**Hand-over note: manual surface grinder for toolrooms**

I visited a group of toolrooms and trade schools. They sharpen dies and grind gauge blocks and fixtures in ones and twos. They want a plain manual surface grinder: the wheel runs under power, and the operator moves everything else by hand. We expect to sell 300 a year.

**What it must take**
- Their magnetic chucks: 457 x 152 mm face, 67 mm high, 30 kg, held by 14 mm ledges at both ends. Their fixtures use 12 mm T-slots.
- Their wheels: 203 x 12.7 mm, bore 31.75 mm, marked for 3,600 rpm at most.
- Their supply: 230 V three-phase, 60 Hz, on 15 A circuits.

**What it must do**
- Grind the whole chuck face, with the wheel running clear of it at front and back.
- Take work up to 250 mm high on the chuck, and up to 125 kg.
- Leave faces parallel within 0.01 mm over the chuck.
- Set cuts of 0.01 mm on a dial that reads finer than that.
- Stroke the table all day with one hand: 25 N at most at the handle in steady motion, fully loaded.

**Where it stands**
- Dry grinding, so there is abrasive dust everywhere. Nobody will grease it daily.
- Floor space 2.0 m wide and 1.2 m deep, with handles and full table travel included.
- 750 kg at most, because of upstairs floors.

**Safety**
- At most 150 degrees of a new wheel may be exposed, starting at least 15 degrees below the spindle's height.
- The wheel must not start with its guard open, nor by itself after a power cut.

**Price**
They pay about 7,500 dollars, so parts and labour should stay under 4,000.

**Our means**
We machine, grind, paint, assemble and inspect in house. Regular suppliers cover forgings, plastics and rubber, castings in iron, steel and light metals, sheet metal, gears, springs, heat treatment, plating, electrics and standard parts.

The designer's answer:

## What the brief comes down to

- **Travel.** The table needs 457 mm and some run-out; I give it 508, or 25 beyond the chuck at each end. Across, chuck and wheel need 152 + 12.7 = 165 mm; I give 197.
- **Wheel.** A two-pole motor at 3,450 rpm stays below the wheel's marking and gives π x 0.203 x 57.5 = 36.7 m/s. With 1.5 kW the torque is 1,500 / 361 = 4.15 N m, or 41 N at a new wheel's rim. I take three times that, 120 N, as the force pressing wheel and work apart.
- **Table load.** Table and chuck come to about 90 kg (estimate). With 125 kg of work, 215 kg or 2,110 N moves to and fro.

## Who moves, and on what

| Question | Taken | Loses, and why |
|---|---|---|
| Downfeed | The head moves, about 50 kg (estimate) | A rising table lifts over 215 kg for every 0.01 mm |
| Table ways | Caged balls on hardened strips: 2,110 x 0.005 x 14.25 / 88.5 = 2 N at the handle | Sliding ways at friction 0.1: 34 N, above the limit. Bought profile rails work, but go against the price aim |
| Cross ways | Two lined vees, 316 apart, with sprung keeps | Vees wide enough to stay under the load need a bed of about 560 instead of 368, against the mass limit |
| Spindle drive | Motor coupled directly | A belt adds a source of vibration, and no ratio is needed |

## Keeping the balls loaded at the end of the stroke

The cage travels half as far as the table. At full stroke the load's centre therefore lies 127 mm from the cage's. Twelve balls spread evenly over 428 mm would leave the far ones unloaded. Two groups of six, 20 apart, put more balls at the ends, and with the load centred on the table all twelve just stay loaded. One row runs in vees and guides the table; the other runs on flats, so the two don't fight.

## A saddle that wants to tip

At full stroke the load's centre hangs 254 - 158 = 96 mm outside the near vee. It lifts the far side with 2,110 x 96 / 335.5 = 604 N, before counting the saddle's own weight. Each keep is a strap on three disc-spring stacks of 435 N. Its lever gives 3 x 435 x 20 / 36.5 = 715 N under a ground ledge, so the vees stay seated as the liners wear.

The cross screw is Tr20 x 4. With 200 divisions its dial reads 0.02 mm.

## Feeding 0.01 mm

The elevating screw is Tr20 x 2, driven through 1:2 bevel gears. One handwheel turn moves the head 1 mm, and 200 divisions read 0.005. Without the gears a division would be 0.01, no finer than the cut. The gears also turn the handwheel to the column's side. The head's weight exceeds the 120 N from the wheel, so the screw's play stays taken up.

The head runs inside the column, with the wheel in front and the motor behind. Five shutters on each side close the slots; the head picks them up in turn, 70 mm apart.

## Spindle and wheel

Two pairs of 7006 bearings sit in a sleeve that is built on the bench and slid in from behind. The front pair is fixed and the rear pair floats, so warming doesn't load them. The wheel sits on a collet with a 1:4 taper, and two weights in its flange balance it.

## Grit, sparks and end stops

- Sparks fly left, into a splash guard 358 mm high. Work on the chuck reaches 317.
- At full stroke 129 mm of the saddle's ways would lie bare; wings of 170 cover them. Felts wipe the table's races as they return.
- A timed pump oils the ways and both feed screws.
- Two dogs stop the table through spring plungers. Each takes 93 x 6.5 + 58 x 6.5² / 2 = 1,830 N mm, or 1.8 J.

## Starting only when allowed

The contactor holds itself, so it stays off after a power cut. A safety relay watches the stop button and a magnetic switch at the guard's door.

## Materials and processes at 300 a year

| Pieces | Material | Process, and what it asks |
|---|---|---|
| Bed, saddle, table, column, head | Iron GJL-300 | Sand cast, milled; 1 degree draft and 5 mm stock |
| Stand, hood, handwheels | Cast iron | Sand cast, milled or turned |
| Wheel guard, door | Ductile iron | Sand cast; it bends before it breaks |
| Ball races | 100Cr6 | Hardened, ground |
| Spindle | 42CrMo4 | Turned, hardened, ground; undercuts for the grinding wheel |
| Feed screws, shafts, quill | C45 | Turned; the table shaft hardened and ground where needles run on it |
| Pinion | C45 | Hobbed |
| Feed nuts, gibs | CuSn12 | Turned or milled |
| Cross way liners | PTFE | Milled, bonded |
| Splash guard, shutters, control box | DC01 sheet | Laser cut, bent where needed; no tooling to pay off |
| Wings | Aluminium A356 | Cast; light, as they overhang |

Bought: motor, coupling, bearings, balls, bevel gears, chuck, pump, lamp and switchgear.

## Order of assembly

1. Stand, bed and column.
2. Head from above, then its gib and keeper; the spindle cartridge from behind.
3. Elevating screw, bridge, gears and hood.
4. Saddle with its table drive, then keeps, lock and cross screw.
5. Cages, balls and table, then the centre stop.
6. Splash guard, chuck, wheel guard and wheel.
7. Control box and cables.
8. Take the chuck off, grind the table, then put the chuck back and grind its face.

## Check against the brief

| Target | Verdict |
|---|---|
| Chuck, T-slot, wheel | Met: clamps for 14 ledges, slot 12, seat 31.75, 3,450 rpm against 3,600 |
| Whole chuck face | Met: 508 x 197 |
| Work 250 high | Met: 281 under a new wheel |
| Work 125 kg | Met by calculation at full stroke, with the work centred on the chuck: 604 N against 715; how far off centre it may lie must be worked out |
| 25 N at the table handle | To be tested; the felts' drag comes on top of 2 N |
| Parallel within 0.01 | To be tested |
| Dial finer than 0.01 | Met: 0.005; whether the head follows a 0.01 cut is to be tested |
| Wheel exposure | Met as drawn, narrowly: about 148 degrees, from 16 below the spindle; the cast edge has 1.5 mm to spare, so it must be milled |
| No start with guard open or after a power cut | To be tested; the circuit is laid out for it |
| Floor 2.0 x 1.2 m | Met: 1.80 x 1.09 |
| 750 kg | Not shown: about 680 (estimate) is too close; to be worked out piece by piece |
| 15 A | Met in steady running: 1,500 / (1.73 x 230 x 0.6) = 6.3, with 0.6 taken for efficiency times power factor; starting is to be tested |
| No daily greasing | Met: oil is topped up weekly, gears and thrust bearing greased twice a year |
| Cost under 4,000 dollars | Not costed, and to be priced before release; loose balls on ground strips and untooled sheet parts serve it |

**Weak spots, of which I accept only the last**
- Missed: the guard's door has no lock in the model, so it can be opened while the wheel still coasts. Before release it must get one that a spring keeps shut, also in a power cut, and that opens only once the wheel stands still. I still have to work out how standstill is sensed, where the lock fits on the guard, clear of the work and the splash guard, and how it is wired: the terminals in the motor's box and in the control box are all taken.
- The dogs' springs stop a fully loaded table only up to about 0.12 m/s, as the handwheel acts like some 55 kg more. Faster strokes must be reversed by hand until the dogs get longer springs or dampers.
- The keeps make the loaded cross feed heavier, about 480 N (estimate); its handwheel is to be tried under load.
- The rack is open to dust and needs a cover. It also hangs left of the table's middle, so at the left end of the stroke the last balls may run unloaded; the table needs a balance weight on the right.
- The motor is a short type, 150 long. A stock one fits the flange but is about 110 longer, which uses up nearly all the depth. A supplier must still confirm 1.5 kW from the short one.
- For lifting, the table and balls must come off.

design.py (build123d, millimetres) builds the pieces and their assembly, and ends with product, the parts list, where each made piece names the folder of its shop programs. Part 1 of 9:

FILE: design.py
"""Manual surface grinder, 6 x 18 inch."""

from collections import Counter
from math import acos, atan2, cos, degrees, dist, hypot, pi, radians, sin, sqrt, tan

from build123d import *


UP, DOWN, RIGHT, LEFT, BACK, FRONT = (0, 0, 1), (0, 0, -1), (1, 0, 0), (-1, 0, 0), (0, 1, 0), (0, -1, 0)
SIDES = (-1, 1)
CUT = Mode.SUBTRACT
DRAFT = tan(radians(1))
PITCH = {3: 0.5, 4: 0.7, 5: 0.8, 6: 1, 8: 1.25, 10: 1.5, 12: 1.75, 16: 2}
CLEAR = {3: 3.4, 4: 4.5, 5: 5.5, 6: 6.6, 8: 9, 10: 11, 12: 13.5}
COUNTERBORE = {4: 8, 5: 10, 6: 11, 8: 15, 12: 20}
SINK = {d: d + 0.5 for d in COUNTERBORE}
CLINCH_HOLE = 5.4  # for M4 self-clinching nuts in sheet
SLIP, PRESS, PIN_PRESS, WAY_PLAY = 0.02, 0.045, 0.015, 0.04
FRAME_STOCK = 5  # on the machined faces of the large castings
CAST_FILLET, UNDERCUT_R = 3, 1
EDGE_BREAK, SKIN_BREAK = 0.5, 1  # chamfers where a hand meets a casting: between two cut faces, and against the cast skin
BRUSH_BREAK, SHUTTER_BREAK = 0.3, 0.2  # what brushing takes off the cut edges of large sheets, and of the thin shutters
BACK_BREAK, RIM_BREAK = 0.3, 1.5  # the chamfers round the column's back and its recess, and inside the feed wheels' rims
DOWEL_SLACK = 0.5  # of two dowels the second stands in a slot, with so much room at each end

# Stand: origin on the floor, under the back face of the wheel
STAND_TOP, STAND_HALF = 655, 193
STAND_FRONT, STAND_BACK, STAND_CORNER = -232, 385, 25
STAND_WALL, STAND_DECK = 22, 28
STAND_RIB_W, STAND_RIB_T, STAND_RIBS = 32, 18, (-40, 75, 190)
CORE_DRAFT = 1.5  # the stand's walls thicken toward the risers on its deck
DECK_OPENING, COVER_LAP = (-70, 70, 290, 340, 20), 22
PAN, PAN_DEPTH, PAN_DRAIN = [(74, -182, 12), (74, -148, 12), (165, -148, 12), (165, 270, 12)], 8, (60, 230)  # the oil pan under the bed, by its right half
FLARE = [(70, 64, 19), (110, 46, 14), (155, 30, 11), (200, 17, 9), (262, 4, 5)]  # front feet: height, spread to the sides and to the front
FOOT_BOTTOM, FOOT_TOP = 16, 66
FOOT_SPREAD, FOOT_BACK, FOOT_RIM = (78, 31), -156, 18
HEEL_X, HEEL_HALF, HEEL_BACK = 165, 46, 470  # rear feet
HEEL_FLARE = [(FOOT_TOP, 9, HEEL_BACK - 8), (FLARE[-1][0], 16, STAND_BACK - 4)]  # height, inset at the sides, back
PANEL_HALF, PANEL_BOTTOM, PANEL_TOP, PANEL_FACE = 150, 90, 323, -249
PANEL_CREASE, PANEL_SKIRT = 115, 9  # below the crease it slopes out so far, down to the foot
COVER_W, COVER_H = 292, 222
COVER_Z, COVER_SEAT, COVER_T = 526, -237, 1.5
COVER_HOLES = [(i * 138, k * 102) for i in (-1, 0, 1) for k in (-1, 0, 1) if i or k]
FEET = [(s * x, y) for x, y in ((240, -185), (HEEL_X, 436)) for s in SIDES]
FOOT_SCREW_L = 70
FOOT_SEAT, FOOT_RELIEF = 63, (20, 18)  # spot face for the lock nut; bore under the thread
LIFT_BARS, LIFT_BAR_Z, LIFT_BAR_D = (-120, 290), 595, 36
LIFT_BAR_MOUTH, LIFT_BAR_SINK = STAND_HALF + 2, 40
PUMP_SEAT, PUMP_Z, PUMP_HOLES, PUMP_PORT = 392, 580, (-60, 60), (115, 535)
STAND_PORT_Y, STAND_PORT_Z, PORT_D = -100, 195, 24
STAND_PORTS = [((STAND_HALF + 4, STAND_PORT_Y, STAND_PORT_Z), LEFT), ((PUMP_PORT[0], STAND_BACK - 1, PUMP_PORT[1]), FRONT)]  # spot face, and the way in

# Bed: origin on the stand's top
BED_HALF, BED_FRONT, BED_BACK = 184, -205, 375
BED_H, BED_PAD = 102, 115
BED_DECK_IN = 1.8  # what the draft takes off each side at the deck
BED_BOLTS, BED_BOLT_SEAT = [(s * 108, y) for y in (-178, 304) for s in SIDES], 80
BED_PAD_IN = 60
BED_DECK, BED_EYES = 18, [(s * 76, 100) for s in SIDES]  # M12 for eye bolts, plugged once the bed is down
VEE_X, VEE_DEPTH = 158, 18
VEE_FRONT, VEE_BACK, VEE_CREST = -72, 264, 15
WIPER_T, WIPER_FITTED, WIPER_SQUEEZE = 6, 5, 0.3  # felt: free, under its plate, and against the way
WIPER_SCREW_Z, WIPER_SPACER_D = -8, 6
LINER_T, LINER_W, LINER_L, LINER_UP = 1.5, 19, 258, 16  # up: from the vee's apex to the liner's middle
OIL_Y, OIL_GROOVE, OIL_ZIGZAG = -10, (3, 0.7), (22, 4.5)  # groove: width, depth; zigzag: step, swing
BED_SEAT, BED_SIDE, BED_END, CROSS_Z = -200, 180, 371, 51  # machined seats in front, at the sides and behind
END_HOLES = [(s * VEE_X, z) for z in (20, 73) for s in SIDES]
VEE_DRAINS = [(s * VEE_X, k * 100) for s in SIDES for k in SIDES]
LEDGE_X, LEDGE_T = 172, 14  # the root and the thickness of the ledges that the saddle's keeps hook under
LEDGE_RUNOUT = 25  # for the saucer wheel that grinds them
LOCK_STRIP, LOCK_STRIP_HOLES, LOCK_STAND = (-195, 22, 44, 78), [(y, 52) for y in (-175, 2)], 12

# Saddle: origin on its underside, under the table's slot
SADDLE_Y, SADDLE_GAP = -25, 2
SADDLE_Z = STAND_TOP + BED_H + SADDLE_GAP
CROSS_MIN, CROSS_MAX = -115, 82
SADDLE_HALF, SADDLE_FRONT, SADDLE_BACK, SADDLE_H = 356, -105, 86, 72
DECK_FRONT, DECK_H, DECK_BLEND = -190, 31, 10
HORN_IN, HORN_OUT, HORN_FRONT, HORN_BACK = 133, 194, -295, 283
CROSS_NUT_Y, CROSS_NUT_L, CROSS_NUT_W = 40, 50, 48  # so far back that the saddle covers its opening in the bed over the whole travel
CROSS_NUT_ROW = -16  # its screws and its oil hole
CROSS_NUT_HOLES = [(s * 15, CROSS_NUT_ROW) for s in SIDES]
FEED_D, CROSS_LEAD, LIFT_LEAD = 20, 4, 2  # Tr20 x 4 LH and Tr20 x 2
CREST_PLAY = 0.25  # ISO 2904: the roots of screw and nut are cut so much deeper, the nuts' to 20.5
CROSS_BRACKET_L, CROSS_CIRCLE = 97, 62  # so that the saddle clears the handwheel over the whole travel
PILOT_D, PILOT_L, CROSS_SCREW_L = 44, 6, 450
BRACKET_FLANGE_D, BRACKET_FLANGE_T, BARREL_D = 80, 14, 46
KEEP_X, KEEP_Y, KEEP_HOLES = 194, 22, (-36, 0, 36)
KEEP_IN, KEEP_OUT, KEEP_L, KEEP_H = -9, 22, 100, 24  # its body, from its screws
KEEP_HEEL, KEEP_RELIEF, KEEP_LINER_W = 4, 1, 9
KEEP_SHOULDER, KEEP_THREAD = 16, 9.5  # shoulder screws 6, M5
DISC_D, DISC_COUNT, STACK_FREE, STACK_FITTED = 12.5, 7, 7, 6  # disc springs in series under each screw, 435 N as fitted
CROSS_LOCK, LOCK_BLOCK = (-70, -33), (34, 56, 42)
LOCK_BLOCK_X, LOCK_BLOCK_HOLES, LOCK_THREAD = BED_HALF + 1, [(24, s * 18) for s in SIDES], 15
LOCK_JAW, LOCK_SLIT = BED_SIDE + LOCK_STAND - WAY_PLAY - LOCK_BLOCK_X, (6, 17)  # slit: width, depth
STOP_Y, STOP_Z, STOP_HOLES, STOP_GRIP = -143, DECK_H - 2, [(s * 18.5, -10) for s in SIDES], 25
STOP_HALF, STOP_DEEP, STOP_H = 30, 27, 39
FINGER_HALF, FINGER_FRONT, FINGER_TOP = 7, 11, 78
FINGER_NOSE, FINGER_PLAY = 38, 0.3  # its nose reaches into the dog slot, and so far clear of the slot's lower lip
APRON_HALF, APRON_H, APRON_T = 126, 92, 1.5
APRON_Z, APRON_HOLES, STRIP_T = 10, (-105, -35, 35, 105), 2
DUST_HALF, DUST_L, DUST_SEAT, DUST_HOLES, DUST_HOLE_Z = 56, 190, SADDLE_BACK - 3, (-40, 40), 15
TAG_X, TAG_Z, TAG_W, TAG_INSET, TAG_SEAT = 322, 38, 40, 4, SADDLE_FRONT + 3
SIGHT_X, SIGHT_Z, SIGHT_SEAT = -195, 53, SADDLE_FRONT + 3
GALLERY_Z, GALLERY_D, GALLERY_WALL = 47.5, 6.8, 8  # wall: what the fitting's thread has of it
SADDLE_MANIFOLD, BED_MANIFOLD, METER_STEP = (-195, -30), (170, 32), 12
MANIFOLD_HOLES = {3: (-22, 22), 5: (-34, 34)}  # by the number of outlets
TROUGH_FRONT, TROUGH_BACK, TROUGH_FLOOR = -46, 37, 17
TROUGH_SEAT, TROUGH_DRAIN = 14, (300, 0)
WEIR, OVERFLOW, OVERFLOW_SLANT = (320, 328, 62), (29, 55), 30  # weir: from, to, sill
OVERFLOW_SPOT_D, OVERFLOW_SPOT_DEPTH = 8, 3  # the spot face on which its drill starts
FITTING_SEAT, FITTING_THREAD, FITTING_L, ELBOW_RISE, BANJO_H = 12, 7, 14, 9.5, 14  # fittings for the oil tube of 4
SADDLE_INLET, SADDLE_PORTS, SADDLE_EYES = (-270, -30), [(-VEE_X, OIL_Y), (0, CROSS_NUT_Y + CROSS_NUT_ROW), (VEE_X, OIL_Y)], [(s * 100, -33) for s in SIDES]

# Table: origin in the middle of its ground face
TABLE_X, TABLE_Z, TABLE_TRAVEL = 45, 893, 508
TABLE_HALF, TABLE_FRONT, TABLE_BACK, TABLE_H = 475, -112, 90, 59
PAD_L, PAD_W = 460, 134
RIB_HALF, RIB_W, TRAY_DEPTH = 322, 48, 21
TRAY_HALF, TRAY_FRONT, TRAY_BACK = TABLE_HALF - 20, TABLE_FRONT + 22, TABLE_BACK - 9
TRAY_CORNER, TRAY_DRAFT, RIB_BLEND = 12, 1.5, 10
TRAY_FLOOR = 14
TABLE_PARTING = -TRAY_DEPTH - TRAY_FLOOR / 2
WORK_SLOT, DOG_SLOT = (12, 19, 8, 20), (10, 16, 7, 17)  # T-slots 12 and 10 of DIN 650
WORK_LIP, DOG_LIP = [depth - height for *_, height, depth in (WORK_SLOT, DOG_SLOT)]
WING_L, WING_BOTTOM, WING_TOP = 170, 0.5 - TABLE_H, (-6, -18)
WING_WALL, WING_FLANGE, WING_HOLES, WING_HOLE_Z = 6, 8, (-70, 50), -27
DOG_SLOT_Z, DOG_L, DOG_W, DOG_X = -31, 47, 24, (-91, -8)
PLUNGER_Z, PLUNGER_OUT, PLUNGER_TRAVEL, PLUNGER_D = -17, 6.5, 7, 8
SPRING_D, SPRING_WIRE, SPRING_COILS = 16, 3, 6.5  # the dogs' buffers: shot peened, with closed and ground ends
SPRING_FREE, SPRING_FITTED = 36.6, 35
DOG_PLUG_D, DOG_PLUG_PITCH, DOG_PLUG_L, PLUNGER_COLLAR = 18, 1.5, 8, 1.5
DOG_LIMIT = TABLE_TRAVEL / 2 + FINGER_HALF + PLUNGER_OUT + DOG_L / 2
DOG_PINS = [(s * (DOG_LIMIT + 10.5), TABLE_FRONT + 2, DOG_SLOT_Z) for s in SIDES]  # keep the dogs within the travel
DRAIN_X, DRAIN_Z = -420, -12
SPLASH_T, SPLASH_HALF, SPLASH_TOE = 2, 524, TABLE_HALF - 22
SPLASH_FRONT = -136  # it overhangs the table, and so passes the guard's door with the saddle right back
SPLASH_FOOT, SPLASH_KNEE, SPLASH_RAIL = 490, 18, 37
SPLASH_HIGH, SPLASH_LOW, SPLASH_REAR, SPLASH_LIP = 358, 179, 197, 42
SPLASH_SCREW_X, SPLASH_SCREWS = 465, (-62, 62)
CHUCK_L, CHUCK_W, CHUCK_H, CHUCK_LEDGE = 457, 152, 67, 14
CHUCK_BODY, POLES, POLE_PITCH, POLE_W, POLE_GAP = (30, 51), 31, 12.7, 116, 2
CLAMP_X, CLAMP_W, CLAMP_H = 240, 48, 28
LEVER_X, LEVER_Z, STUD_TOP = 165, 27, 42

# Ball ways and rack drive
BALL_D, BALL_COUNT, BALL_STEP, BALL_SPAN, CAGE_L = 16, 12, 20, 428, 450
BALL_Z = SADDLE_Z + SADDLE_H
VEE_ROW, FLAT_ROW = -68, 56
RACE_L, RACE_W = 700, 28
VEE_RACE_H, FLAT_RACE_H = 16, 11
RACE_VEE, FLAT_RACE_OFFSET = 8, 8.5
VEE_RACE_LEAD, FLAT_RACE_LEAD = 5, 2  # bevels at the ends, which lead the races onto the wipers
VEE_SEAT = BALL_D / sqrt(2) - RACE_VEE + VEE_RACE_H  # from the balls' centres
FLAT_SEAT = BALL_D / 2 + FLAT_RACE_H
ROWS = [(VEE_ROW, VEE_SEAT, 0), (FLAT_ROW, FLAT_SEAT, FLAT_RACE_OFFSET)]
RACES = [(0, 0), (TABLE_X, 180)]  # the saddle's, and the table's turned over
RACE_HOLES, RACE_GRIP = [k * 165 for k in range(-2, 3)], 5
VEE_CAGE_T, FLAT_CAGE_T = 6, 10
CAGE_STOP_Z, CAGE_STOP_HOLES = SADDLE_H - 29, (-10, 10)
CAGE_STOP_HALF, CAGE_STOP_FOOT = 18, -7
LIPS, LIP_H, LIP_GAP = [(-97, -93), (76, 80)], 8, 1.5  # on the saddle, outside both rows; they run in grooves of the table
MODULE, PINION_TEETH, PINION_W, BACKLASH = 1.5, 19, 16, 0.12
RACK_L, RACK_FRONT = 560, -12
RACK_W, RACK_H = 30, 25
RACK_HOLES, RACK_HOLE_Y, RACK_TEETH_W, RACK_FLANGE = (-465, -335, -200, -65), 11, 17, 15
SHAFT_X = -306
RACK_START = SHAFT_X - RACK_L / 2  # with a plunger pushed home, four teeth are left at either end
SHAFT_Z = TABLE_Z - TABLE_H - RACK_H + MODULE - MODULE * PINION_TEETH / 2 - SADDLE_Z
QUILL_D, QUILL_FRONT, QUILL_L, BOSS_R = 42, -303, 170, 28
BRAKE_Y, BRAKE_BOSS, NEEDLE_Y = -165, 35, -32  # boss: its top, above the shaft
DRUM_D, BRAKE_PAD_L, LOCK_PAD_L = 28, 8, 12
BOSS_LUG, BOSS_LUG_H = (SHAFT_X + 16, SHAFT_X + 38, -150, -132), 52
QUILL_NECK, PAD_BORE, NEEDLE_D, NEEDLE_W = (41, 10), 6.2, 23, 12

# Handwheel ends: z = 0 is the outer face of the outer bearing
JOURNAL_D, BEARING_D, BEARING_W = 17, 35, 10  # bearing 6003
COLLAR_D, LAND_D, SPACER_BORE, WAIST = 22, 30, 18, 0.4
HUB_BORE, HUB_L, RIM_Z = 14, 39, 37
KEY_Z, KEY_L = 24, 20
TABLE_WHEEL, CROSS_WHEEL, LIFT_WHEEL = (192, 26, 14), (148, 21, 19), (178, 26, 22)  # diameter; depth and width of the rim
RIM_R, HANDLE_SEAT, HANDLE_SINK = 7, 15, 2
HUB_D, HUB_SEAT, WHEEL_STOCK = 40, (35, 13), 2.5  # seat: diameter, length
SPOKE_W, SPOKE_T, SPOKE_Z, FAN = 26, 8, 25, 100  # z: at the hub; fan: the angle of the counterweight
DIAL_LIP, DIAL_TICKS, TICK_L = 5, 200, (7, 4)
TICK_CUTTER, TICK_DEPTH = 1.5, 0.12
DIAL_T, DIAL_SKIRT, DIAL_RECESS, DIAL_PLAY = 5.5, 2.5, 5, 0.1
HANDLE_INSET, DIAL_SCREW_INSET = 13, 11
SHOE_W, SHOE_L, SHOE_T = 15, 22, 4
POINTER_W, POINTER_T, POINTER_TIP, POINTER_GAP = 11, 1.5, 8.5, 0.5
POINTER_HOLES, POINTER_HEEL = (-4.5, 4.5), -9
CROSS_POINTER_R, CROSS_POINTER_Z, LIFT_POINTER_X = 21, -21, 87.5
TABLE_WHEEL_TURN, CROSS_WHEEL_TURN, LIFT_WHEEL_TURN = 90 + 2 * 360 / PINION_TEETH, 205, 189
LOCK_TURN, LOCK_L = 90, 16
LOCK_GAP = PITCH[8] * LOCK_TURN / 360

# Column: origin on its foot, in the plane of the step behind the hood
COLUMN_Y, COLUMN_Z = 225, STAND_TOP + BED_PAD
COLUMN_HALF, COLUMN_D, COLUMN_H = 122, 150, 768
COLUMN_FOOT, CAP_T = 130, 8
COLUMN_WALL, COLUMN_FLOOR, COLUMN_ROOM = 16, 30, 104
COLUMN_FLARE, COLUMN_PARTING, SIDE_SEAT = 85, 6, 118
COLUMN_BOLTS = [(s * 84, y) for y in (45, 112) for s in SIDES]
COLUMN_DOWELS, DOWEL_D, DOWEL_L, DOWEL_IN = [(-110, 22), (110, 128)], 8, 24, 14
NOSE_HALF = 94
BACK_HALF, BACK_LAP, BACK_T, BACK_FLANGE = 84, 18, 10, 26  # the opening behind the ways, its flush cover, and the wall beside it
BACK_HOLES = [(s * 93, 108 + k * 140) for k in range(5) for s in SIDES]
WAY_FRONT, WAY_BACK, WAY_IN, WAY_OUT = -22, -2, 53, 80
HOOD_HALF, HOOD_FRONT, HOOD_BOTTOM = 104, -45, 20
HOOD_EDGE, HOOD_WALL, HOOD_SINK = -1, 9.5, 12
HOOD_HOLES = [(s * 73.5, z) for z in (62, 676) for s in SIDES]
CAP_HOLES = [(s * 112, y) for y in (64, 134) for s in SIDES]
SPINDLE_Z, SPINDLE_LOW, SPINDLE_HIGH, HEAD_HALF = 1052, 993, 1343, 90
SLOT_LOW, SLOT_HIGH = SPINDLE_LOW - COLUMN_Z, SPINDLE_HIGH - COLUMN_Z
WAY_TOP = SLOT_HIGH + HEAD_HALF
SHUTTERS, SHUTTER_HALF, SHUTTER_END = 5, 66, 126
SHUTTER_T, SHUTTER_STEP, SHUTTER_ROOM = 0.8, 1, 5.2
WINDOW_END, WINDOW_CORNER = 54, 25
SHUTTER_LIFT = (SPINDLE_HIGH - SPINDLE_LOW) / SHUTTERS
SLOT_PLATE_HALF, SLOT_PLATE_TOP, SLOT_PLATE_T = 85, 704, 1.5
SLOT_PLATE_HOLES = [(s * 76, 40 + k * 218) for k in range(4) for s in SIDES]
NAME_W, NAME_H, NAME_Z = 152, 40, 737
NAME_T, NAME_INSET = 1, 4
LIFT_X, LIFT_Y, LIFT_Z = -62, 18, 732
LIFT_FLANGE, LIFT_FLANGE_D, LIFT_HOUSING_L, LIFT_CIRCLE = 10, 70, 132, 57
BEVEL_TEETH, BEVEL_FACE, BEVEL_BACK = (20, 40), 10, (46, 32)  # pinion and gear; back: from the cones' apex
BRIDGE_T, THRUST_SINK, THRUST_H, LIFT_SCREW_END = 30, 3, 9, 112
SHIM_T, LIFT_WASHER_T, LIFT_FLOAT = 1, 1.5, 0.2  # shims behind both bevel gears; the washer under the bridge, and the screw's end float
BRIDGE_DOWELS, BRIDGE_DOWEL_D, BRIDGE_DOWEL_L, BRIDGE_DOWEL_IN = [(s * 88, 7) for s in SIDES], 6, 20, 12
BRIDGE_HOLES = [(s * x, -12) for x in (63, 84) for s in SIDES]
WAY_OIL_X, BUSH_D = 72, 21
WAY_PORT_Y, SCREW_PORT = -9, (LIFT_X + 10, LIFT_Y + 12)
BRIDGE_BACK, BRIDGE_PORT_Z, BRIDGE_PORTS = 44, 6, [(-WAY_OIL_X, WAY_PORT_Y), SCREW_PORT, (WAY_OIL_X, WAY_PORT_Y)]
COLUMN_PORT, COLUMN_DRAIN, CLIPS = (78, 70), (-72, 28), [(92, z) for z in (60, 275, 490)]
COLUMN_PLUGS = [(-1, 36, 392, 22), (1, 36, 392, 22), (1, 90, 336, 10)]  # side, y, z, bore
ELBOW_Y, ELBOW_Z = -30, 60
ELBOW_BORE_L, HOOD_DRAIN_X, HOOD_DRAIN_L, HOOD_DRAIN_SPOT = 22, 84, 20, (6, 7)  # spot face: diameter, depth
HOOD_TAIL = (HOOD_HALF - 1 + ELBOW_RISE, COLUMN_Y + ELBOW_Y)  # where the hood's drain tube enters the bed
TAIL_D = 10
LAMP_Y, LAMP_Z, LAMP_OUT = 36, 225, 51
SHELF_T, LAMP_SCREW = 3, 27
LAMP_HOLES = [(s * 20, -26) for s in SIDES]
SWITCH_Y, SWITCH_Z, SWITCH_OUT, SWITCH_SIZE = 88, 546, 76, (76, 62, 88)
SWITCH_HOLES, SWITCH_SCREWS = [(24, z) for z in (-48, 26)], [(SWITCH_OUT + s * 24, s * 30) for s in SIDES]
HOOK_Y, HOOK_Z = 130, 300

# Head and spindle: y = 0 is the back face of the wheel
WHEEL_D, WHEEL_W, WHEEL_BORE = 136, 12.7, 31.75  # a 203 wheel, dressed down
TUBE_D, TUBE_FRONT, HEAD_BACK = 94, 66, 355
TUBE_RIB, TUBE_BLEND, TUBE_BLANK = 30, 25, 99
SLEEVE_D, SLEEVE_FRONT = 76, 34
KEEPER_T, KEEPER_HALF, KEEPER_HOLES = 12, 73, [(s * x, k * z) for x, z in ((36, 45), (10, 76)) for s in SIDES for k in SIDES]
FLAT_GIB_X, FLAT_GIB_W, FLAT_GIB_L, FLAT_GIB_T = 63.5, 18, 170, 4  # in the keeper
FLAT_GIB_SCREWS, FLAT_GIB_DIMPLE, FLAT_GIB_SCREW_L = (-70, 0, 70), (4.2, 2), 10  # dimple: diameter, depth
GIB_THICK, GIB_THIN, GIB_W = 6.8, 3.2, 19  # taper 1:50
GIB_SEAT, GIB_HEAD, GIB_TRAVEL, GIB_ROOT = 76, 6, 15, 3
GIB_SCREW_X, GIB_PULL_Y, GIB_PUSH_Y, GIB_PUSH_L = 27, 4.25, -5, 20
SLEEVE_SCREWS, GUARD_SCREW_Y = (115, 160, 335), (SLEEVE_FRONT + TUBE_FRONT) / 2  # M8 at 6 N m, each 30 or more from a bearing
SLEEVE_FLAT, PEG_FLAT, SLEEVE_FLAT_W, SLEEVE_BORE = 37, 35, 10, 48
LIFT_NUT_D, LIFT_NUT_L, LIFT_NUT_FLANGE, LIFT_NUT_HOLES = 30, 28, 12, [(30, s * 10) for s in SIDES]
SPINDLE_D, RACE_D, SPINDLE_BEARING_W = 30, 55, 13  # bearings 7006
FLOAT_D = RACE_D + 0.01  # the seat in which the rear pair slides
SPACER_L, FRONT_PAIR, REAR_PAIR = 20, 37, 252
PAIR_L = 2 * SPINDLE_BEARING_W + SPACER_L
TAPER_D, TAPER, TAPER_BACK, TAPER_FRONT = 25.4, 1 / 4, 8, -26  # wheel taper 1:4
FLANGE_D, FLANGE_T, COLLET_FRONT = 76, 6, -30
COLLET_HUB, COLLET_END, COLLET_FLATS = 42, 14, 36  # behind the flange, for a thin spanner
FLANGE_RIM, FLANGE_RECESS = 11, 49
WEIGHT_R, WEIGHT_T, WEIGHT_TURNS = 31, 3, (30, 270)
WEIGHT_SLOT, WEIGHT_GATE = (4.5, 8, 3, 5.5), 10.5  # ring T-slot for square nuts DIN 562 M4, and the hole that lets them in
FINE_PITCH, TAB_T, TAB_W, TAB_R = 1.5, 1, 5, 15  # of the M30 threads; the tab washer and its groove
SLEEVE_CIRCLE, FRONT_CAP_T = 66, 10
COUPLING_Y, COUPLING_HUB, COUPLING_GAP = 314, 25, 16
MOTOR_Y, MOTOR_D, MOTOR_L = 405, 150, 150  # the case of the machine's own short motor; a stock IEC 90 fits the flange, but is about 180 x 260
MOTOR_CIRCLE, MOTOR_SPIGOT, MOTOR_FLANGE = 115, 95, 140  # IEC 90 B14
MOTOR_SHAFT, ADAPTER_FLANGE = 24, 10
MOTOR_BOX, MOTOR_BOX_HALF, MOTOR_BOX_RIM = (66, 130), 40, MOTOR_D / 2 + 36  # its terminal box: from the flange, across, and from the axis
MOTOR_BOX_FLOOR, MOTOR_BOX_WALL, MOTOR_LID = MOTOR_D / 2 + 1, 3, 97  # lid: its front edge
MOTOR_LID_SCREWS = [(s * 35, z) for s in SIDES for z in (MOTOR_LID + 4, MOTOR_BOX[1] - 5)]
GLAND_BOSS = 5
MOTOR_GLAND, LEAD_GLAND, MOTOR_EARTH = (10, MOTOR_BOX_RIM + GLAND_BOSS, 80), (-22, 86, MOTOR_BOX[0] - GLAND_BOSS), (0, 102, MOTOR_BOX[0] - GLAND_BOSS)
MOTOR_STUDS, STUD_SEAT, STUD_Z = {"U": 4, "V": 16, "W": 28, "PE": -7}, MOTOR_BOX_FLOOR + 8, 113
AUX_WAYS, AUX_TIERS, AUX_Z = [LEAD_GLAND[0] + 5 * k - 7.5 for k in range(4)], (82, 94), 108  # its auxiliary terminals, for the door interlock
GUARD_HALF, GUARD_TOP, GUARD_BOTTOM = 112, 115, -32
GUARD_CORNER, GUARD_WALL, GUARD_SKIM = 60, 5, 0.2  # skim: off its top, with the ingate
GUARD_BACK, GUARD_SPLIT, DOOR_D = 22, -30, 18
HINGE_X, HINGE_Z, KNUCKLE_D, KNUCKLE_L = 121, (-12, 48), 16, 15
GUARD_HUB, HUB_FLARE, HUB_TILT = 98, 9, 7.5  # the hub's diameter at the tube; its cone is tilted, so that it flares upward and keeps clear of the work
GUARD_CIRCLE, GUARD_GRIP, GUARD_SCREW_L = 85, 38, 20
LATCH_X, LATCH_Z, LATCH_LUG, LUG_HALF = -126, 40, 15, 11
LATCH_THREAD, LATCH_KEEP = 10, 4  # the door screw's thread, and the turns in the door that keep it captive
NOZZLE_HOLES = [(GUARD_HALF, 9, z) for z in (-22, -8)]  # M5, for a coolant nozzle or dust hood
SENSOR_X, SENSOR_D, SENSOR_PITCH, SENSOR_L = -152, 12, 1, 36  # the door's interlock, 20 clear of the iron
SENSOR_GAP, SENSOR_SOCKET, MAGNET_L = 1, (8, 7), 15  # socket for a plug M8, IEC 61076-2-104
SENSOR_LUG, SENSOR_LUG_TIP = 8, -126
HOLDER_T, HOLDER_X, HOLDER_HOLES, SENSOR_NUT_H = 3, -120, (-5.5, 5.5), 4
LEAD_Y, LEAD_GROOVE, LEAD_RISE, LEAD_PASS, LEAD_EXIT = 53, 5, 9.5, 25, 32  # its lead lies in open grooves of the guard's hub, the sleeve and the motor adapter

# Control box: origin at its lower front corner, against the stand
BOX_X, BOX_Y, BOX_Z = 201, -205, 248
BOX_W, BOX_D, BOX_H, BOX_T = 116, 220, 301, 2
BOX_BOLTS = [(y, z) for y in (72, 200) for z in (26, 276)]
LID_HOLES = [(y, z) for y in (24, 196) for z in (11, BOX_H - 11)]
LID_TAB, GASKET_T, GASKET_FITTED, GASKET_SIDE, LID_SPACER_D = 18, 3, 2, 8, 7
FACE_W, FACE_H, FACE_Z, FACE_T = 112, 135, 231, 1
FACE_HOLES = [(s * 50, k * 61) for s in SIDES for k in SIDES]
DEVICE_HOLE = 22.5  # 22 mm panel devices
DEVICES = {"lamp": (-25, 27), "key": (25, 27), "start": (-25, -31), "stop": (25, -31)}
NOTE_W, NOTE_H, NOTE_Z, NOTE_INSET = 56, 18, 142, 3
BUTTON_TRAVEL, DEVICE_L = 3, 46
RAIL_Y, RAIL_Z, RAIL_L, RAIL_HOLES = 147, (224, 77), 138, (-52, 52)
PLATE_STAND, PLATE_PLAN = 6, [(7, 19), (207, 19), (207, 282), (61, 282), (61, 164), (7, 164)]  # it passes the lid's tabs, the panel devices and the earth studs
TRANSFORMER_Y, TRANSFORMER_Z, TRANSFORMER_HOLES = 32, 74, (-38, 38)
DUCT_H, DUCT_WALL, DUCT_SLOT, DUCT_STEP, DUCT_SCREW = 80, 1.5, 5, 10, 25  # slotted wiring ducts; screw: from each end
DUCT_Y, DUCT_Z, DUCT_SIZE = 79, 150, (25, 130)  # between the rails: its start, its axis, its width and length
RISER_Y, RISER_Z, RISER_SIZE = 69, 44, (15, 220)  # upright behind the panel devices: its axis, its start, its width and length
FEEDER_GLAND, CONDUIT_GLAND, LAMP_GLAND = (50, 283), (63, 24), (24, 24)  # in the rear wall
BOTTOM_GLAND = (42, 36)
BOX_EARTHS, LID_EARTH, PLATE_EARTH = [(84, 182), (100, 30)], (150, 50), (22, 149)  # earth studs, masked from the powder
# Switchgear: its mark in the circuit, its rail and place, its size, and each tier of clamps (height, upper row, lower row)
SWITCHGEAR = {
    "Contactor": ("K1", 0, 101.5, (45, 76, 90), [(48, "1 3 5", "2 4 6"), (70, "A1 13 21 43", "A2 14 22 44")]),
    "Fuse holder": ("F1", 0, 169, (88, 80, 66), [(30, "1 3 5 7 9", "2 4 6 8 10")]),
    "Safety relay": ("K2", 1, 90.3, (22.5, 84, 90), [(50, "A1 13 S33", "A2 14 S34"), (70, "S11 S21 S12 S22", "")]),
    "Control fuse": ("F3", 1, 104.8, (6.2, 56, 60), [(30, "2", "1")]),
    "Terminal block": ("X1", 1, 139, (62, 56, 46), [(20, *[" ".join(f"{k}{side}" for k in range(1, 13)) for side in "ab"])]),
    "Overload relay": ("F2", 1, 193, (45, 70, 84), [(48, "1 3 5", "2 4 6"), (68, "95 96", "")]),
}
UNIT_SHOULDER, UNIT_NOSE = 0.7, 22  # its upper tier stands back, above this part of its depth
CLAMP_D, CLAMP_DEPTH, CLAMP_SCREW = 3.5, 9, 5  # a clamp's mouth, and its screw behind it
TRANSFORMER_CLAMPS = {mark: (x, 8, 64) for mark, x in (("P1", -25), ("P2", -15), ("E", 5), ("0", 15), ("24", 25))}  # E is a second clamp on the 0 V pole
DEVICE_CLAMPS = {"lamp": ("H1", "Pilot lamp", "X2 X1"), "key": ("S1", "Key switch", "13 14"), "start": ("S2", "Start switch", "14 13"), "stop": ("S3", "Stop switch", "12 22 11 21")}

# Wiring
CORD_D, FLEX_D = 10, 7  # cord and feeder; the cords of lamp and pump
SCREENED_D, LEAD_D = 6, 4  # the door interlock's cable in the conduit, and its own lead
CONDUIT_D, CONDUIT_BORE = 22, 16
COIL_W, COIL_H = 125, 245  # a turn of the cord on its hook
GLAND_THREAD, CONDUIT_THREAD, LEAD_THREAD, GLAND_PITCH = 16, 20, 12, 1.5  # EN 60423
GLAND_STUB, GLAND_SEAL, GLAND_L, LEAD_GLAND_L = 8, 10, 25, 22  # seal: where a gland begins to grip
CLIP_T, CLIP_W, CLIP_REACH = 1.5, 12, 9  # reach: from the screw to the cable
PAIR_CLIPS, LAMP_CLIP = [(BACK, 152, 622, -50), (RIGHT, 285, 528, 100), (RIGHT, 165, 517, 90)], (RIGHT, 90, 390, 0)  # on the stand: face, place, turn
CONDUIT_CLIPS = [(BACK, 100, 628, 122), (RIGHT, 300, 440, 133), (RIGHT, 175, 325, 130)]
STAND_GLAND, STAND_GLAND_THREAD = (-110, STAND_BACK, 545), 12  # the spot face where the pump's cord enters the stand
PUMP_CORD = (-45, 66, -35)  # where it leaves the pump
LEAD_CLIP = (60, 156)  # on the motor adapter's flange: radius, angle
LUG_T, SERRATED_T, EARTH_NUT_H = 0.8, 0.8, 3.2  # a ring terminal, its lock washer and its nut


# ---------------------------------------------------------------- features

def aim(at, way, turn=0):
    """A place whose z points along way."""
    return Plane(at, x_dir=(0, 1, 0) if way[0] else (1, 0, 0), z_dir=way).location * Rot(0, 0, turn)


def ring(d, count, start=0):
    return [(d / 2 * cos(radians(start + 360 * k / count)), d / 2 * sin(radians(start + 360 * k / count))) for k in range(count)]


def corners(w, h, inset):
    return [(s * (w / 2 - inset), k * (h / 2 - inset)) for s in SIDES for k in SIDES]


def outline(plane, points):
    """A closed sketch through (u, v) or (u, v, corner radius)."""
    with BuildSketch() as sketch:
        Polygon(*[p[:2] for p in points], align=None)
        for u, v, radius in [p for p in points if len(p) == 3 and p[2]]:
            fillet(sketch.vertices().sort_by_distance((u, v, 0))[0], radius)
    return plane * sketch.face()


def frame(u0, u1, v0, v1, radius=0):
    return [(u0, v0, radius), (u1, v0, radius), (u1, v1, radius), (u0, v1, radius)]


def mirrored(half):
    """An outline from its right half."""
    return half + [(-u, *rest) for u, *rest in half[::-1]]


def prism(axis, start, end, points, mode=Mode.ADD):
    """Extrudes an outline along X (drawn in y, z), Y (x, z) or Z (x, y)."""
    plane, way = {"X": (Plane.YZ.offset(start), RIGHT), "Y": (Plane.XZ.offset(-start), BACK), "Z": (Plane.XY.offset(start), UP)}[axis]
    extrude(outline(plane, points), amount=end - start, dir=way, mode=mode)


def drafted(z0, z1, points, radius=0, draft=1):
    """A cast body or pocket: its outline lies at z0, it narrows toward z1, and its far edges are rounded."""
    clockwise = sum(a[0] * b[1] - a[1] * b[0] for a, b in zip(points, points[1:] + points[:1])) < 0
    with BuildPart() as body:
        extrude(outline(Plane.XY, points[::-1] if clockwise else points), amount=abs(z1 - z0), taper=draft)
        if radius:
            fillet(body.edges().group_by(Axis.Z)[-1], radius)
    return Pos(0, 0, z0) * (body.part if z1 > z0 else body.part.mirror(Plane.XY))


def drafted_y(y0, y1, points, radius=0, draft=1):
    """The same along Y, with its outline in x, z."""
    return Plane.XZ * drafted(-y0, -y1, points, radius, draft)


def block(x0, x1, y0, y1, z0, z1, mode=Mode.ADD):
    with Locations(((x0 + x1) / 2, (y0 + y1) / 2, (z0 + z1) / 2)):
        Box(abs(x1 - x0), abs(y1 - y0), abs(z1 - z0), mode=mode)


def bosses(places, way, d, length, mode=Mode.ADD):
    with Locations(*[aim(at, way) for at in places]):
        Cylinder(d / 2, length, align=(Align.CENTER, Align.CENTER, Align.MIN), mode=mode)


def holes(places, way, d, depth):
    bosses(places, way, d, depth, CUT)


def pointed(places, way, d, depth, angle):
    """Oil drillings, which end in the drill's point."""
    with Locations(*[aim(at, way) for at in places]):
        add(make_turned((0, 0), (d, 0), (d, depth), (0, depth + d / 2 / tan(radians(angle / 2)))), mode=CUT)


def blind_threads(places, way, d, depth):
    """What drill and tap take out; the tap drill runs three pitches deeper."""
    with BuildPart() as thread:
        for across, deep in ((d, depth), (round(d - PITCH[d], 1), depth + 3 * PITCH[d])):
            Cylinder(across / 2, deep, align=(Align.CENTER, Align.CENTER, Align.MIN))
    return [aim(at, way) * thread.part for at in places]


def tapped(places, way, d, depth):
    add(blind_threads(places, way, d, depth), mode=CUT)


def tapped_all(threads):
    """Every group of a piece's blind threads: places, way, size and depth."""
    add([thread for group in threads.values() for thread in blind_threads(*group)], mode=CUT)


def counterbored(places, way, d, depth, sink=None):
    holes(places, way, CLEAR[d], depth)
    holes(places, way, COUNTERBORE[d], sink or SINK[d])


def dowel_slot(dowels, d):
    """The outline of the slot for the second of two dowels: it points at the first, so that their distance may scatter."""
    first, second = map(Vector, dowels)
    place, half = Plane(second, x_dir=second - first, z_dir=UP), (d + SLIP) / 2
    plan = frame(-half - DOWEL_SLACK, half + DOWEL_SLACK, -half, half)
    return [(at.X, at.Y, d / 2 - DOWEL_SLACK) for at in [place.from_local_coords((u, v)) for u, v, _ in plan]]


def edge_break(axis, span, at, toward, size=EDGE_BREAK):
    """The run of a chamfer mill along an axis: the edge lies at (u, v), and toward gives the signs of the way in which it points."""
    section = [(at[0] + toward[0] * size * u, at[1] + toward[1] * size * v) for u, v in ((-2, 1), (1, 1), (1, -2))]
    return axis, *sorted(span), section


def chamfer_run(run):
    with BuildPart() as swept:
        prism(*run)
    return swept.part


def break_edges(runs):
    add([chamfer_run(run) for run in runs], mode=CUT)


def brushed(blank, t, size=BRUSH_BREAK):
    """A sheet with the edges of its outline and windows broken on both sides."""
    with BuildPart() as sheet:
        add(blank)
        cut = sheet.faces().filter_by(lambda f: f.area < f.outer_wire().length * t / 2)
        sides = (sheet.faces() - cut).edges()
        chamfer([e for e in cut.edges() if e in sides and not e.is_closed], size)
    return sheet.part


def turned(profile, mode=Mode.ADD):
    """Revolves (diameter, z) or (diameter, z, corner radius) about Z."""
    revolve(outline(Plane.XZ, [(p[0] / 2, *p[1:]) for p in profile]), Axis.Z, mode=mode)


def relief(d, z, toward, pitch=None):
    """The profile of a thread's undercut: from its shoulder at z, for two pitches toward +z or -z."""
    pitch = pitch or PITCH[d]
    root = round(d - 1.5 * pitch, 1)
    return [(root, z), (root, z + 2 * toward * pitch), (d, z + 2 * toward * pitch)]


def round_groove(root, d, start, end):
    with BuildSketch(Plane.XZ) as section:
        with Locations(((root + d) / 4 + UNDERCUT_R, (start + end) / 2)):
            RectangleRounded((d - root) / 2 + 2 * UNDERCUT_R, abs(end - start), UNDERCUT_R)
    revolve(section.sketch, Axis.Z, mode=CUT)


def undercut(d, z, toward, pitch=None, rounded=False):
    (root, _), (_, end), _ = relief(d, z, toward, pitch)
    if rounded:
        round_groove(root, d, z, end)
    else:
        turned(frame(root, d, z, end), CUT)


def folded(points, t, bend=1):
    """The section of a sheet that lies left of the line through points; bend is the inside radius, in thicknesses."""
    line, r = [Vector(*p) for p in points], bend * t
    normals = [Vector(-(b - a).Y, (b - a).X).normalized() for a, b in zip(line, line[1:])]
    near, far = [], []
    for at, before, after in zip(line, normals[:1] + normals, normals + normals[-1:]):
        turn = before.cross(after).Z
        other = at + (before + after) * (t / (1 + before.dot(after)))
        radii = (0, 0) if abs(turn) < 1e-9 else (r + t, r) if turn > 0 else (r, r + t)
        near.append((at.X, at.Y, radii[0]))
        far.append((other.X, other.Y, radii[1]))
    return near + far[::-1]


KEYS = {12: (4, 4, 2.5, 1.8), 14: (5, 5, 3, 2.3), 24: (8, 7, 4, 3.3)}  # DIN 6885 by shaft: width, height, depth in shaft and hub
KEY_ROOT = 0.5


def key_body(d, length):
    """Lies on the +x side of a shaft along z."""
    width, height, depth, _ = KEYS[d]
    with BuildPart() as key:
        with BuildSketch(Plane.YZ.offset(d / 2 - depth)):
            SlotOverall(length, width, rotation=90)
        extrude(amount=height)
        fillet(key.edges().group_by(Axis.X)[0], KEY_ROOT)
    return key.part


def keyseat(d, z, length):
    add(Pos(0, 0, z) * key_body(d, length), mode=CUT)


def keyed_bore(d, z0, z1):
    width, _, _, depth = KEYS[d]
    holes([(0, 0, z0)], UP, d, z1 - z0)
    block(0, d / 2 + depth, -width / 2, width / 2, z0, z1, CUT)

def t_slot(throat, width, height, depth):
    """(across, depth) of a DIN 650 slot."""
    half = [(throat / 2, 0), (throat / 2, depth - height), (width / 2, depth - height), (width / 2, depth)]
    return mirrored(half)


def flank(teeth, radius):
    """Half the angle that an involute tooth takes up at this radius."""
    base = MODULE * teeth / 2 * cos(radians(20))
    angle = acos(min(base / radius, 1))
    return (pi * MODULE / 2 - BACKLASH) / (MODULE * teeth) + tan(radians(20)) - radians(20) - tan(angle) + angle


# ---------------------------------------------------------------- stand and bed

def stand_section(z, grow=0, radius=STAND_CORNER):
    grow += (STAND_TOP - z) * DRAFT
    return outline(Plane.XY.offset(z), frame(-STAND_HALF - grow, STAND_HALF + grow, STAND_FRONT - grow, STAND_BACK + grow, radius))


COVER_PAD = (-COVER_W / 2, COVER_W / 2, COVER_Z - COVER_H / 2, COVER_Z + COVER_H / 2)
PUMP_PAD = (-80, 80, PUMP_Z - 95, PUMP_Z + 16)


# What the face mill takes off the pads for cover, control box and oil pump
STAND_FACINGS = {
    "-Y": (-STAND_HALF, STAND_HALF, COVER_SEAT - 50, COVER_SEAT, COVER_PAD[2] - 10, STAND_TOP),
    "+X": (BOX_X, BOX_X + 50, BOX_Y + 30, BOX_Y + BOX_D + 20, BOX_Z + 7.5, BOX_Z + BOX_H + 20),
    "+Y": (-100, 100, PUMP_SEAT, PUMP_SEAT + 50, PUMP_Z - 120, STAND_TOP),
}


def stand_foot():
    toe, side, back, inner = STAND_HALF + FOOT_SPREAD[0], HEEL_X + HEEL_HALF, STAND_BACK + FOOT_RIM, HEEL_X - HEEL_HALF
    front = [(toe, STAND_FRONT - FOOT_SPREAD[1], 25), (toe, FOOT_BACK, 25), (side, FOOT_BACK + toe - side, 25)]
    heel = [(side, HEEL_BACK, 25), (inner, HEEL_BACK, 25), (inner, back, 15)]
    return drafted(FOOT_BOTTOM, FOOT_TOP, mirrored(front + heel), CAST_FILLET)


def flare_sections():
    """From the foot upward: the front feet flare out of the corners."""
    plans = [(z, [(STAND_HALF + sides, STAND_FRONT - ahead, STAND_CORNER + 2), (STAND_HALF + sides, FOOT_BACK, STAND_CORNER),
                  (STAND_HALF + sides - FOOT_SPREAD[0], FOOT_BACK + FOOT_SPREAD[0])]) for z, sides, ahead in FLARE]
    return [outline(Plane.XY.offset(z), mirrored(plan)) for z, plan in plans]


def cast_stand():
    """The outside, with stock on the top and on the pads."""
    stock, bevel = FRAME_STOCK, STAND_FRONT - PANEL_FACE
    with BuildPart() as stand:
        extrude(stand_section(FOOT_TOP, 0, STAND_CORNER + 6), amount=STAND_TOP - FOOT_TOP, taper=1)
        fillet(stand.edges().group_by(Axis.Z)[-1], 12)
        extrude(stand.faces().sort_by(Axis.Z)[-1], amount=stock, taper=45)
        add(drafted(STAND_TOP + stock, STAND_TOP - PAN_DEPTH, mirrored(PAN), CAST_FILLET, 2), mode=CUT)
        # pads for cover, control box and oil pump
        prism("Y", COVER_SEAT - stock, STAND_FRONT + 5, frame(*COVER_PAD, 6))
        fillet(stand.edges(Select.NEW), CAST_FILLET)
        for y in {y for y, _ in BOX_BOLTS}:
            prism("X", STAND_HALF - 5, BOX_X + stock, frame(BOX_Y + y - 15, BOX_Y + y + 15, BOX_Z + 12, BOX_Z + BOX_H - 12, 8))
            fillet(stand.edges(Select.NEW), CAST_FILLET)
        prism("Y", STAND_BACK - 5, PUMP_SEAT + stock, frame(*PUMP_PAD, 8))
        fillet(stand.edges(Select.NEW), CAST_FILLET)
        for x in (-HEEL_X, HEEL_X):  # the rear feet flare out of the back
            loft([outline(Plane.XY.offset(z), frame(x + inset - HEEL_HALF, x + HEEL_HALF - inset, STAND_BACK - 50, y, 16)) for z, inset, y in HEEL_FLARE], ruled=True)
            fillet(stand.edges(Select.NEW).filter_by(lambda e: e.center().Z > FOOT_TOP + 1), 6)
        add(stand_foot())
        flare = flare_sections()
        extrude(flare[0], amount=FLARE[0][0] - FOOT_TOP, dir=DOWN)
        fillet(stand.faces().filter_by(Axis.Z).sort_by(Axis.Z)[1].inner_wires()[0].edges(), CAST_FILLET)
        loft(flare)
        # the raised panel
        add(drafted_y(STAND_FRONT, PANEL_FACE, frame(-PANEL_HALF - bevel, PANEL_HALF + bevel, PANEL_BOTTOM - bevel, PANEL_TOP + bevel, bevel + 8), 10, 45))
        skirt = [(PANEL_CREASE + s * (PANEL_CREASE - FOOT_TOP), PANEL_FACE + s * PANEL_SKIRT) for s in SIDES]
        loft([outline(Plane.XY.offset(z), mirrored([(PANEL_HALF - 1, y, 10), (PANEL_HALF - 1 + bevel, y + bevel)])) for z, y in skirt], ruled=True)
        # pockets for the levelling screws
        for (x, y), turn, half in zip(FEET, (180, 0, 90, 90), (26, 26, 22, 22)):
            with Locations(Pos(x, y) * Rot(0, 0, turn)):
                add(drafted(FLARE[-1][0], FOOT_TOP, frame(-half - 3.5, 70, -half - 3.5, half + 3.5, half), CAST_FILLET), mode=CUT)
    return stand.part


def stand_bay(front, back):
    """The room from wall to wall between two ribs."""
    low, high = FOOT_BOTTOM + STAND_RIB_T, STAND_TOP - STAND_DECK
    with BuildPart() as bay:
        extrude(stand_section(low, -STAND_WALL), amount=high - low, taper=CORE_DRAFT)
        block(-STAND_HALF, STAND_HALF, front, back, low, high, Mode.INTERSECT)
        fillet({e for axis in (Axis.Y, Axis.Z) for e in bay.faces().filter_by(axis).edges()}, 8)
    return bay.part


def stand_core(prints=0):
    """The room inside, with a rib round the sole, three upright ribs on each side, and the openings in deck and front."""
    ends = [STAND_FRONT - STAND_RIB_T, *STAND_RIBS, STAND_BACK + STAND_RIB_T]
    with BuildPart() as core:
        extrude(stand_section(FOOT_BOTTOM, -STAND_WALL - STAND_RIB_W), amount=STAND_TOP - STAND_DECK - STAND_RIB_W - FOOT_BOTTOM, taper=CORE_DRAFT)
        fillet(core.edges().group_by(Axis.Z)[-1], 16)
        add([stand_bay(front + STAND_RIB_T / 2, back - STAND_RIB_T / 2) for front, back in zip(ends, ends[1:])])
        # the wall follows the raised panel
        add(drafted_y(STAND_FRONT + STAND_WALL, PANEL_FACE + STAND_WALL, frame(-PANEL_HALF, PANEL_HALF, FOOT_TOP - 24, PANEL_TOP + 8, 30), 10, 45))
        add(drafted(STAND_TOP - STAND_DECK - STAND_RIB_W - 1, STAND_TOP + prints, frame(*DECK_OPENING), draft=CORE_DRAFT))
        prism("Y", COVER_SEAT - prints, STAND_FRONT + STAND_WALL + 15, frame(*[v + s * COVER_LAP for v, s in zip(COVER_PAD, (1, -1, 1, -1))], 20))
    return core.part


def stand_seat(out, along, z):
    """A point of the stand's right side or its back, and the way in which that wall faces."""
    lean = (STAND_TOP - z) * DRAFT
    return (STAND_HALF + lean, along, z) if out == RIGHT else (along, STAND_BACK + lean, z), tuple((Vector(out) + (0, 0, DRAFT)).normalized())


# Each clip's seat, and its thread
CLIP_SEATS = [(*stand_seat(*at), screw) for places, screw in (([*PAIR_CLIPS, LAMP_CLIP], (4, 9)), (CONDUIT_CLIPS, (5, 11))) for *at, _ in places]
STAND_THREADS = {
    "cover": ([(x, COVER_SEAT, COVER_Z + z) for x, z in COVER_HOLES], BACK, 5, 11),
    "control box": ([(BOX_X, BOX_Y + y, BOX_Z + z) for y, z in BOX_BOLTS], LEFT, 6, 13),
    "oil pump": ([(x, PUMP_SEAT, PUMP_Z) for x in PUMP_HOLES], FRONT, 6, 15),
    **{f"clip {k}": ([at], tuple(-Vector(out)), *screw) for k, (at, out, screw) in enumerate(CLIP_SEATS, 1)},
}


def stand_breaks():
    """The edges of the pump's pad, and the top edge of the cover's."""
    across, upright = (-STAND_HALF, STAND_HALF), (PUMP_PAD[2] - 5, PUMP_PAD[3] + 5)
    runs = [edge_break("X", across, (COVER_SEAT, COVER_PAD[3]), (-1, 1), SKIN_BREAK)]
    for s, x, z in zip(SIDES, PUMP_PAD[:2], PUMP_PAD[2:]):
        runs += [edge_break("X", across, (PUMP_SEAT, z), (1, s), SKIN_BREAK), edge_break("Z", upright, (x, PUMP_SEAT), (s, 1), SKIN_BREAK)]
    return runs


def make_stand():
    with BuildPart() as stand:
        add(cast_stand())
        split(bisect_by=Plane.XY.offset(STAND_TOP), keep=Keep.BOTTOM)
        for facing in STAND_FACINGS.values():
            block(*facing, CUT)
        add(stand_core(), mode=CUT)
        holes([(x, y, FOOT_SEAT) for x, y in FEET], UP, 34, FOOT_TOP - FOOT_SEAT)
        holes([(x, y, FOOT_SEAT) for x, y in FEET], DOWN, 16, FOOT_SEAT)
        holes([(x, y, FOOT_BOTTOM) for x, y in FEET], UP, *FOOT_RELIEF)
        holes([(-BOX_X, y, LIFT_BAR_Z) for y in LIFT_BARS], RIGHT, LIFT_BAR_D, 2 * BOX_X)
        with Locations(*[aim((s * LIFT_BAR_MOUTH, y, LIFT_BAR_Z), (-s, 0, 0)) for s in SIDES for y in LIFT_BARS]):
            Cone(LIFT_BAR_SINK / 2, LIFT_BAR_SINK / 4, LIFT_BAR_SINK / 4, align=(Align.CENTER, Align.CENTER, Align.MIN), mode=CUT)
        for at, way in STAND_PORTS:
            holes([at], way, PORT_D, STAND_WALL + 6)
            holes([Vector(at) - Vector(way) * 5], way, PORT_D + 8, 5)
        holes([STAND_GLAND], BACK, PORT_D + 8, 5)
        holes([STAND_GLAND], FRONT, GLAND_THREAD, STAND_GLAND_THREAD)
        holes([STAND_GLAND], FRONT, GLAND_THREAD - GLAND_PITCH, STAND_WALL + 8)
        holes([(x, y, STAND_TOP) for x, y in BED_BOLTS], DOWN, 12, STAND_DECK)
        holes([(*PAN_DRAIN, STAND_TOP)], DOWN, 10, STAND_DECK)
        tapped_all(STAND_THREADS)
        break_edges(stand_breaks())
    return stand.part


def cut_stand_cover():
    with BuildPart() as cover:
        with BuildSketch():
            RectangleRounded(COVER_W, COVER_H, 6)
            with Locations(*COVER_HOLES):
                Circle(CLEAR[5] / 2, mode=CUT)
        extrude(amount=COVER_T)
    return cover.part


def make_stand_cover():
    return brushed(cut_stand_cover(), COVER_T)


PAD_PROFILE, PAD_SOCKET = [(36, 12), (60, 7), (60, 0)], (17, 8)  # socket: diameter, height of its floor


def make_levelling_pad():
    (d, floor), top = PAD_SOCKET, PAD_PROFILE[0][1]
    with BuildPart() as pad:
        turned([(0, 0), (0, floor), (d, floor), (d, top), *PAD_PROFILE])
    return pad.part


# The ends of this opening stop the cross nut
NUT_OPENING = (-34, 34, CROSS_MIN + CROSS_NUT_Y - CROSS_NUT_L / 2, CROSS_MAX + CROSS_NUT_Y + CROSS_NUT_L / 2)
MANIFOLD_SEAT = frame(BED_MANIFOLD[0] - 42, BED_MANIFOLD[0] + 42, BED_MANIFOLD[1] - 14, BED_MANIFOLD[1] + 28, 8)
KEEP_GROOVE = frame(CROSS_MIN + KEEP_Y - KEEP_L / 2 - LEDGE_RUNOUT, CROSS_MAX + KEEP_Y + KEEP_L / 2 + LEDGE_RUNOUT, BED_H - LEDGE_T - 10, BED_H - LEDGE_T, 4)
VEE_STOP_Z = BED_H - SADDLE_H + CAGE_STOP_Z
VEE_STOP_SEATS = [frame(s * (VEE_X - 20), s * (BED_HALF + 10), VEE_STOP_Z - 9, BED_H + 10, 4) for s in SIDES]


def bed_deck(stock=0):
    """The plan of all that lies lower than the column's two pads."""
    out, past = BED_HALF + 50, BED_BACK + 50
    outer, inner, front = COLUMN_FOOT + stock, BED_PAD_IN - stock, COLUMN_Y - stock
    half = [(out, BED_FRONT - 50, 25), (out, past, 25), (outer, past, 25), (outer, front, 8), (inner, front, 8), (inner, past, 25)]
    return mirrored(half)


def bed_vee(x, above=0):
    """A 90 degree vee with an oil channel in its root."""
    root, half = BED_H - VEE_DEPTH, [(3, -1), (3, 3), (VEE_DEPTH + above, VEE_DEPTH + above)]
    return [(x + u, root + v) for u, v in half] + [(x - u, root + v) for u, v in half[::-1]]
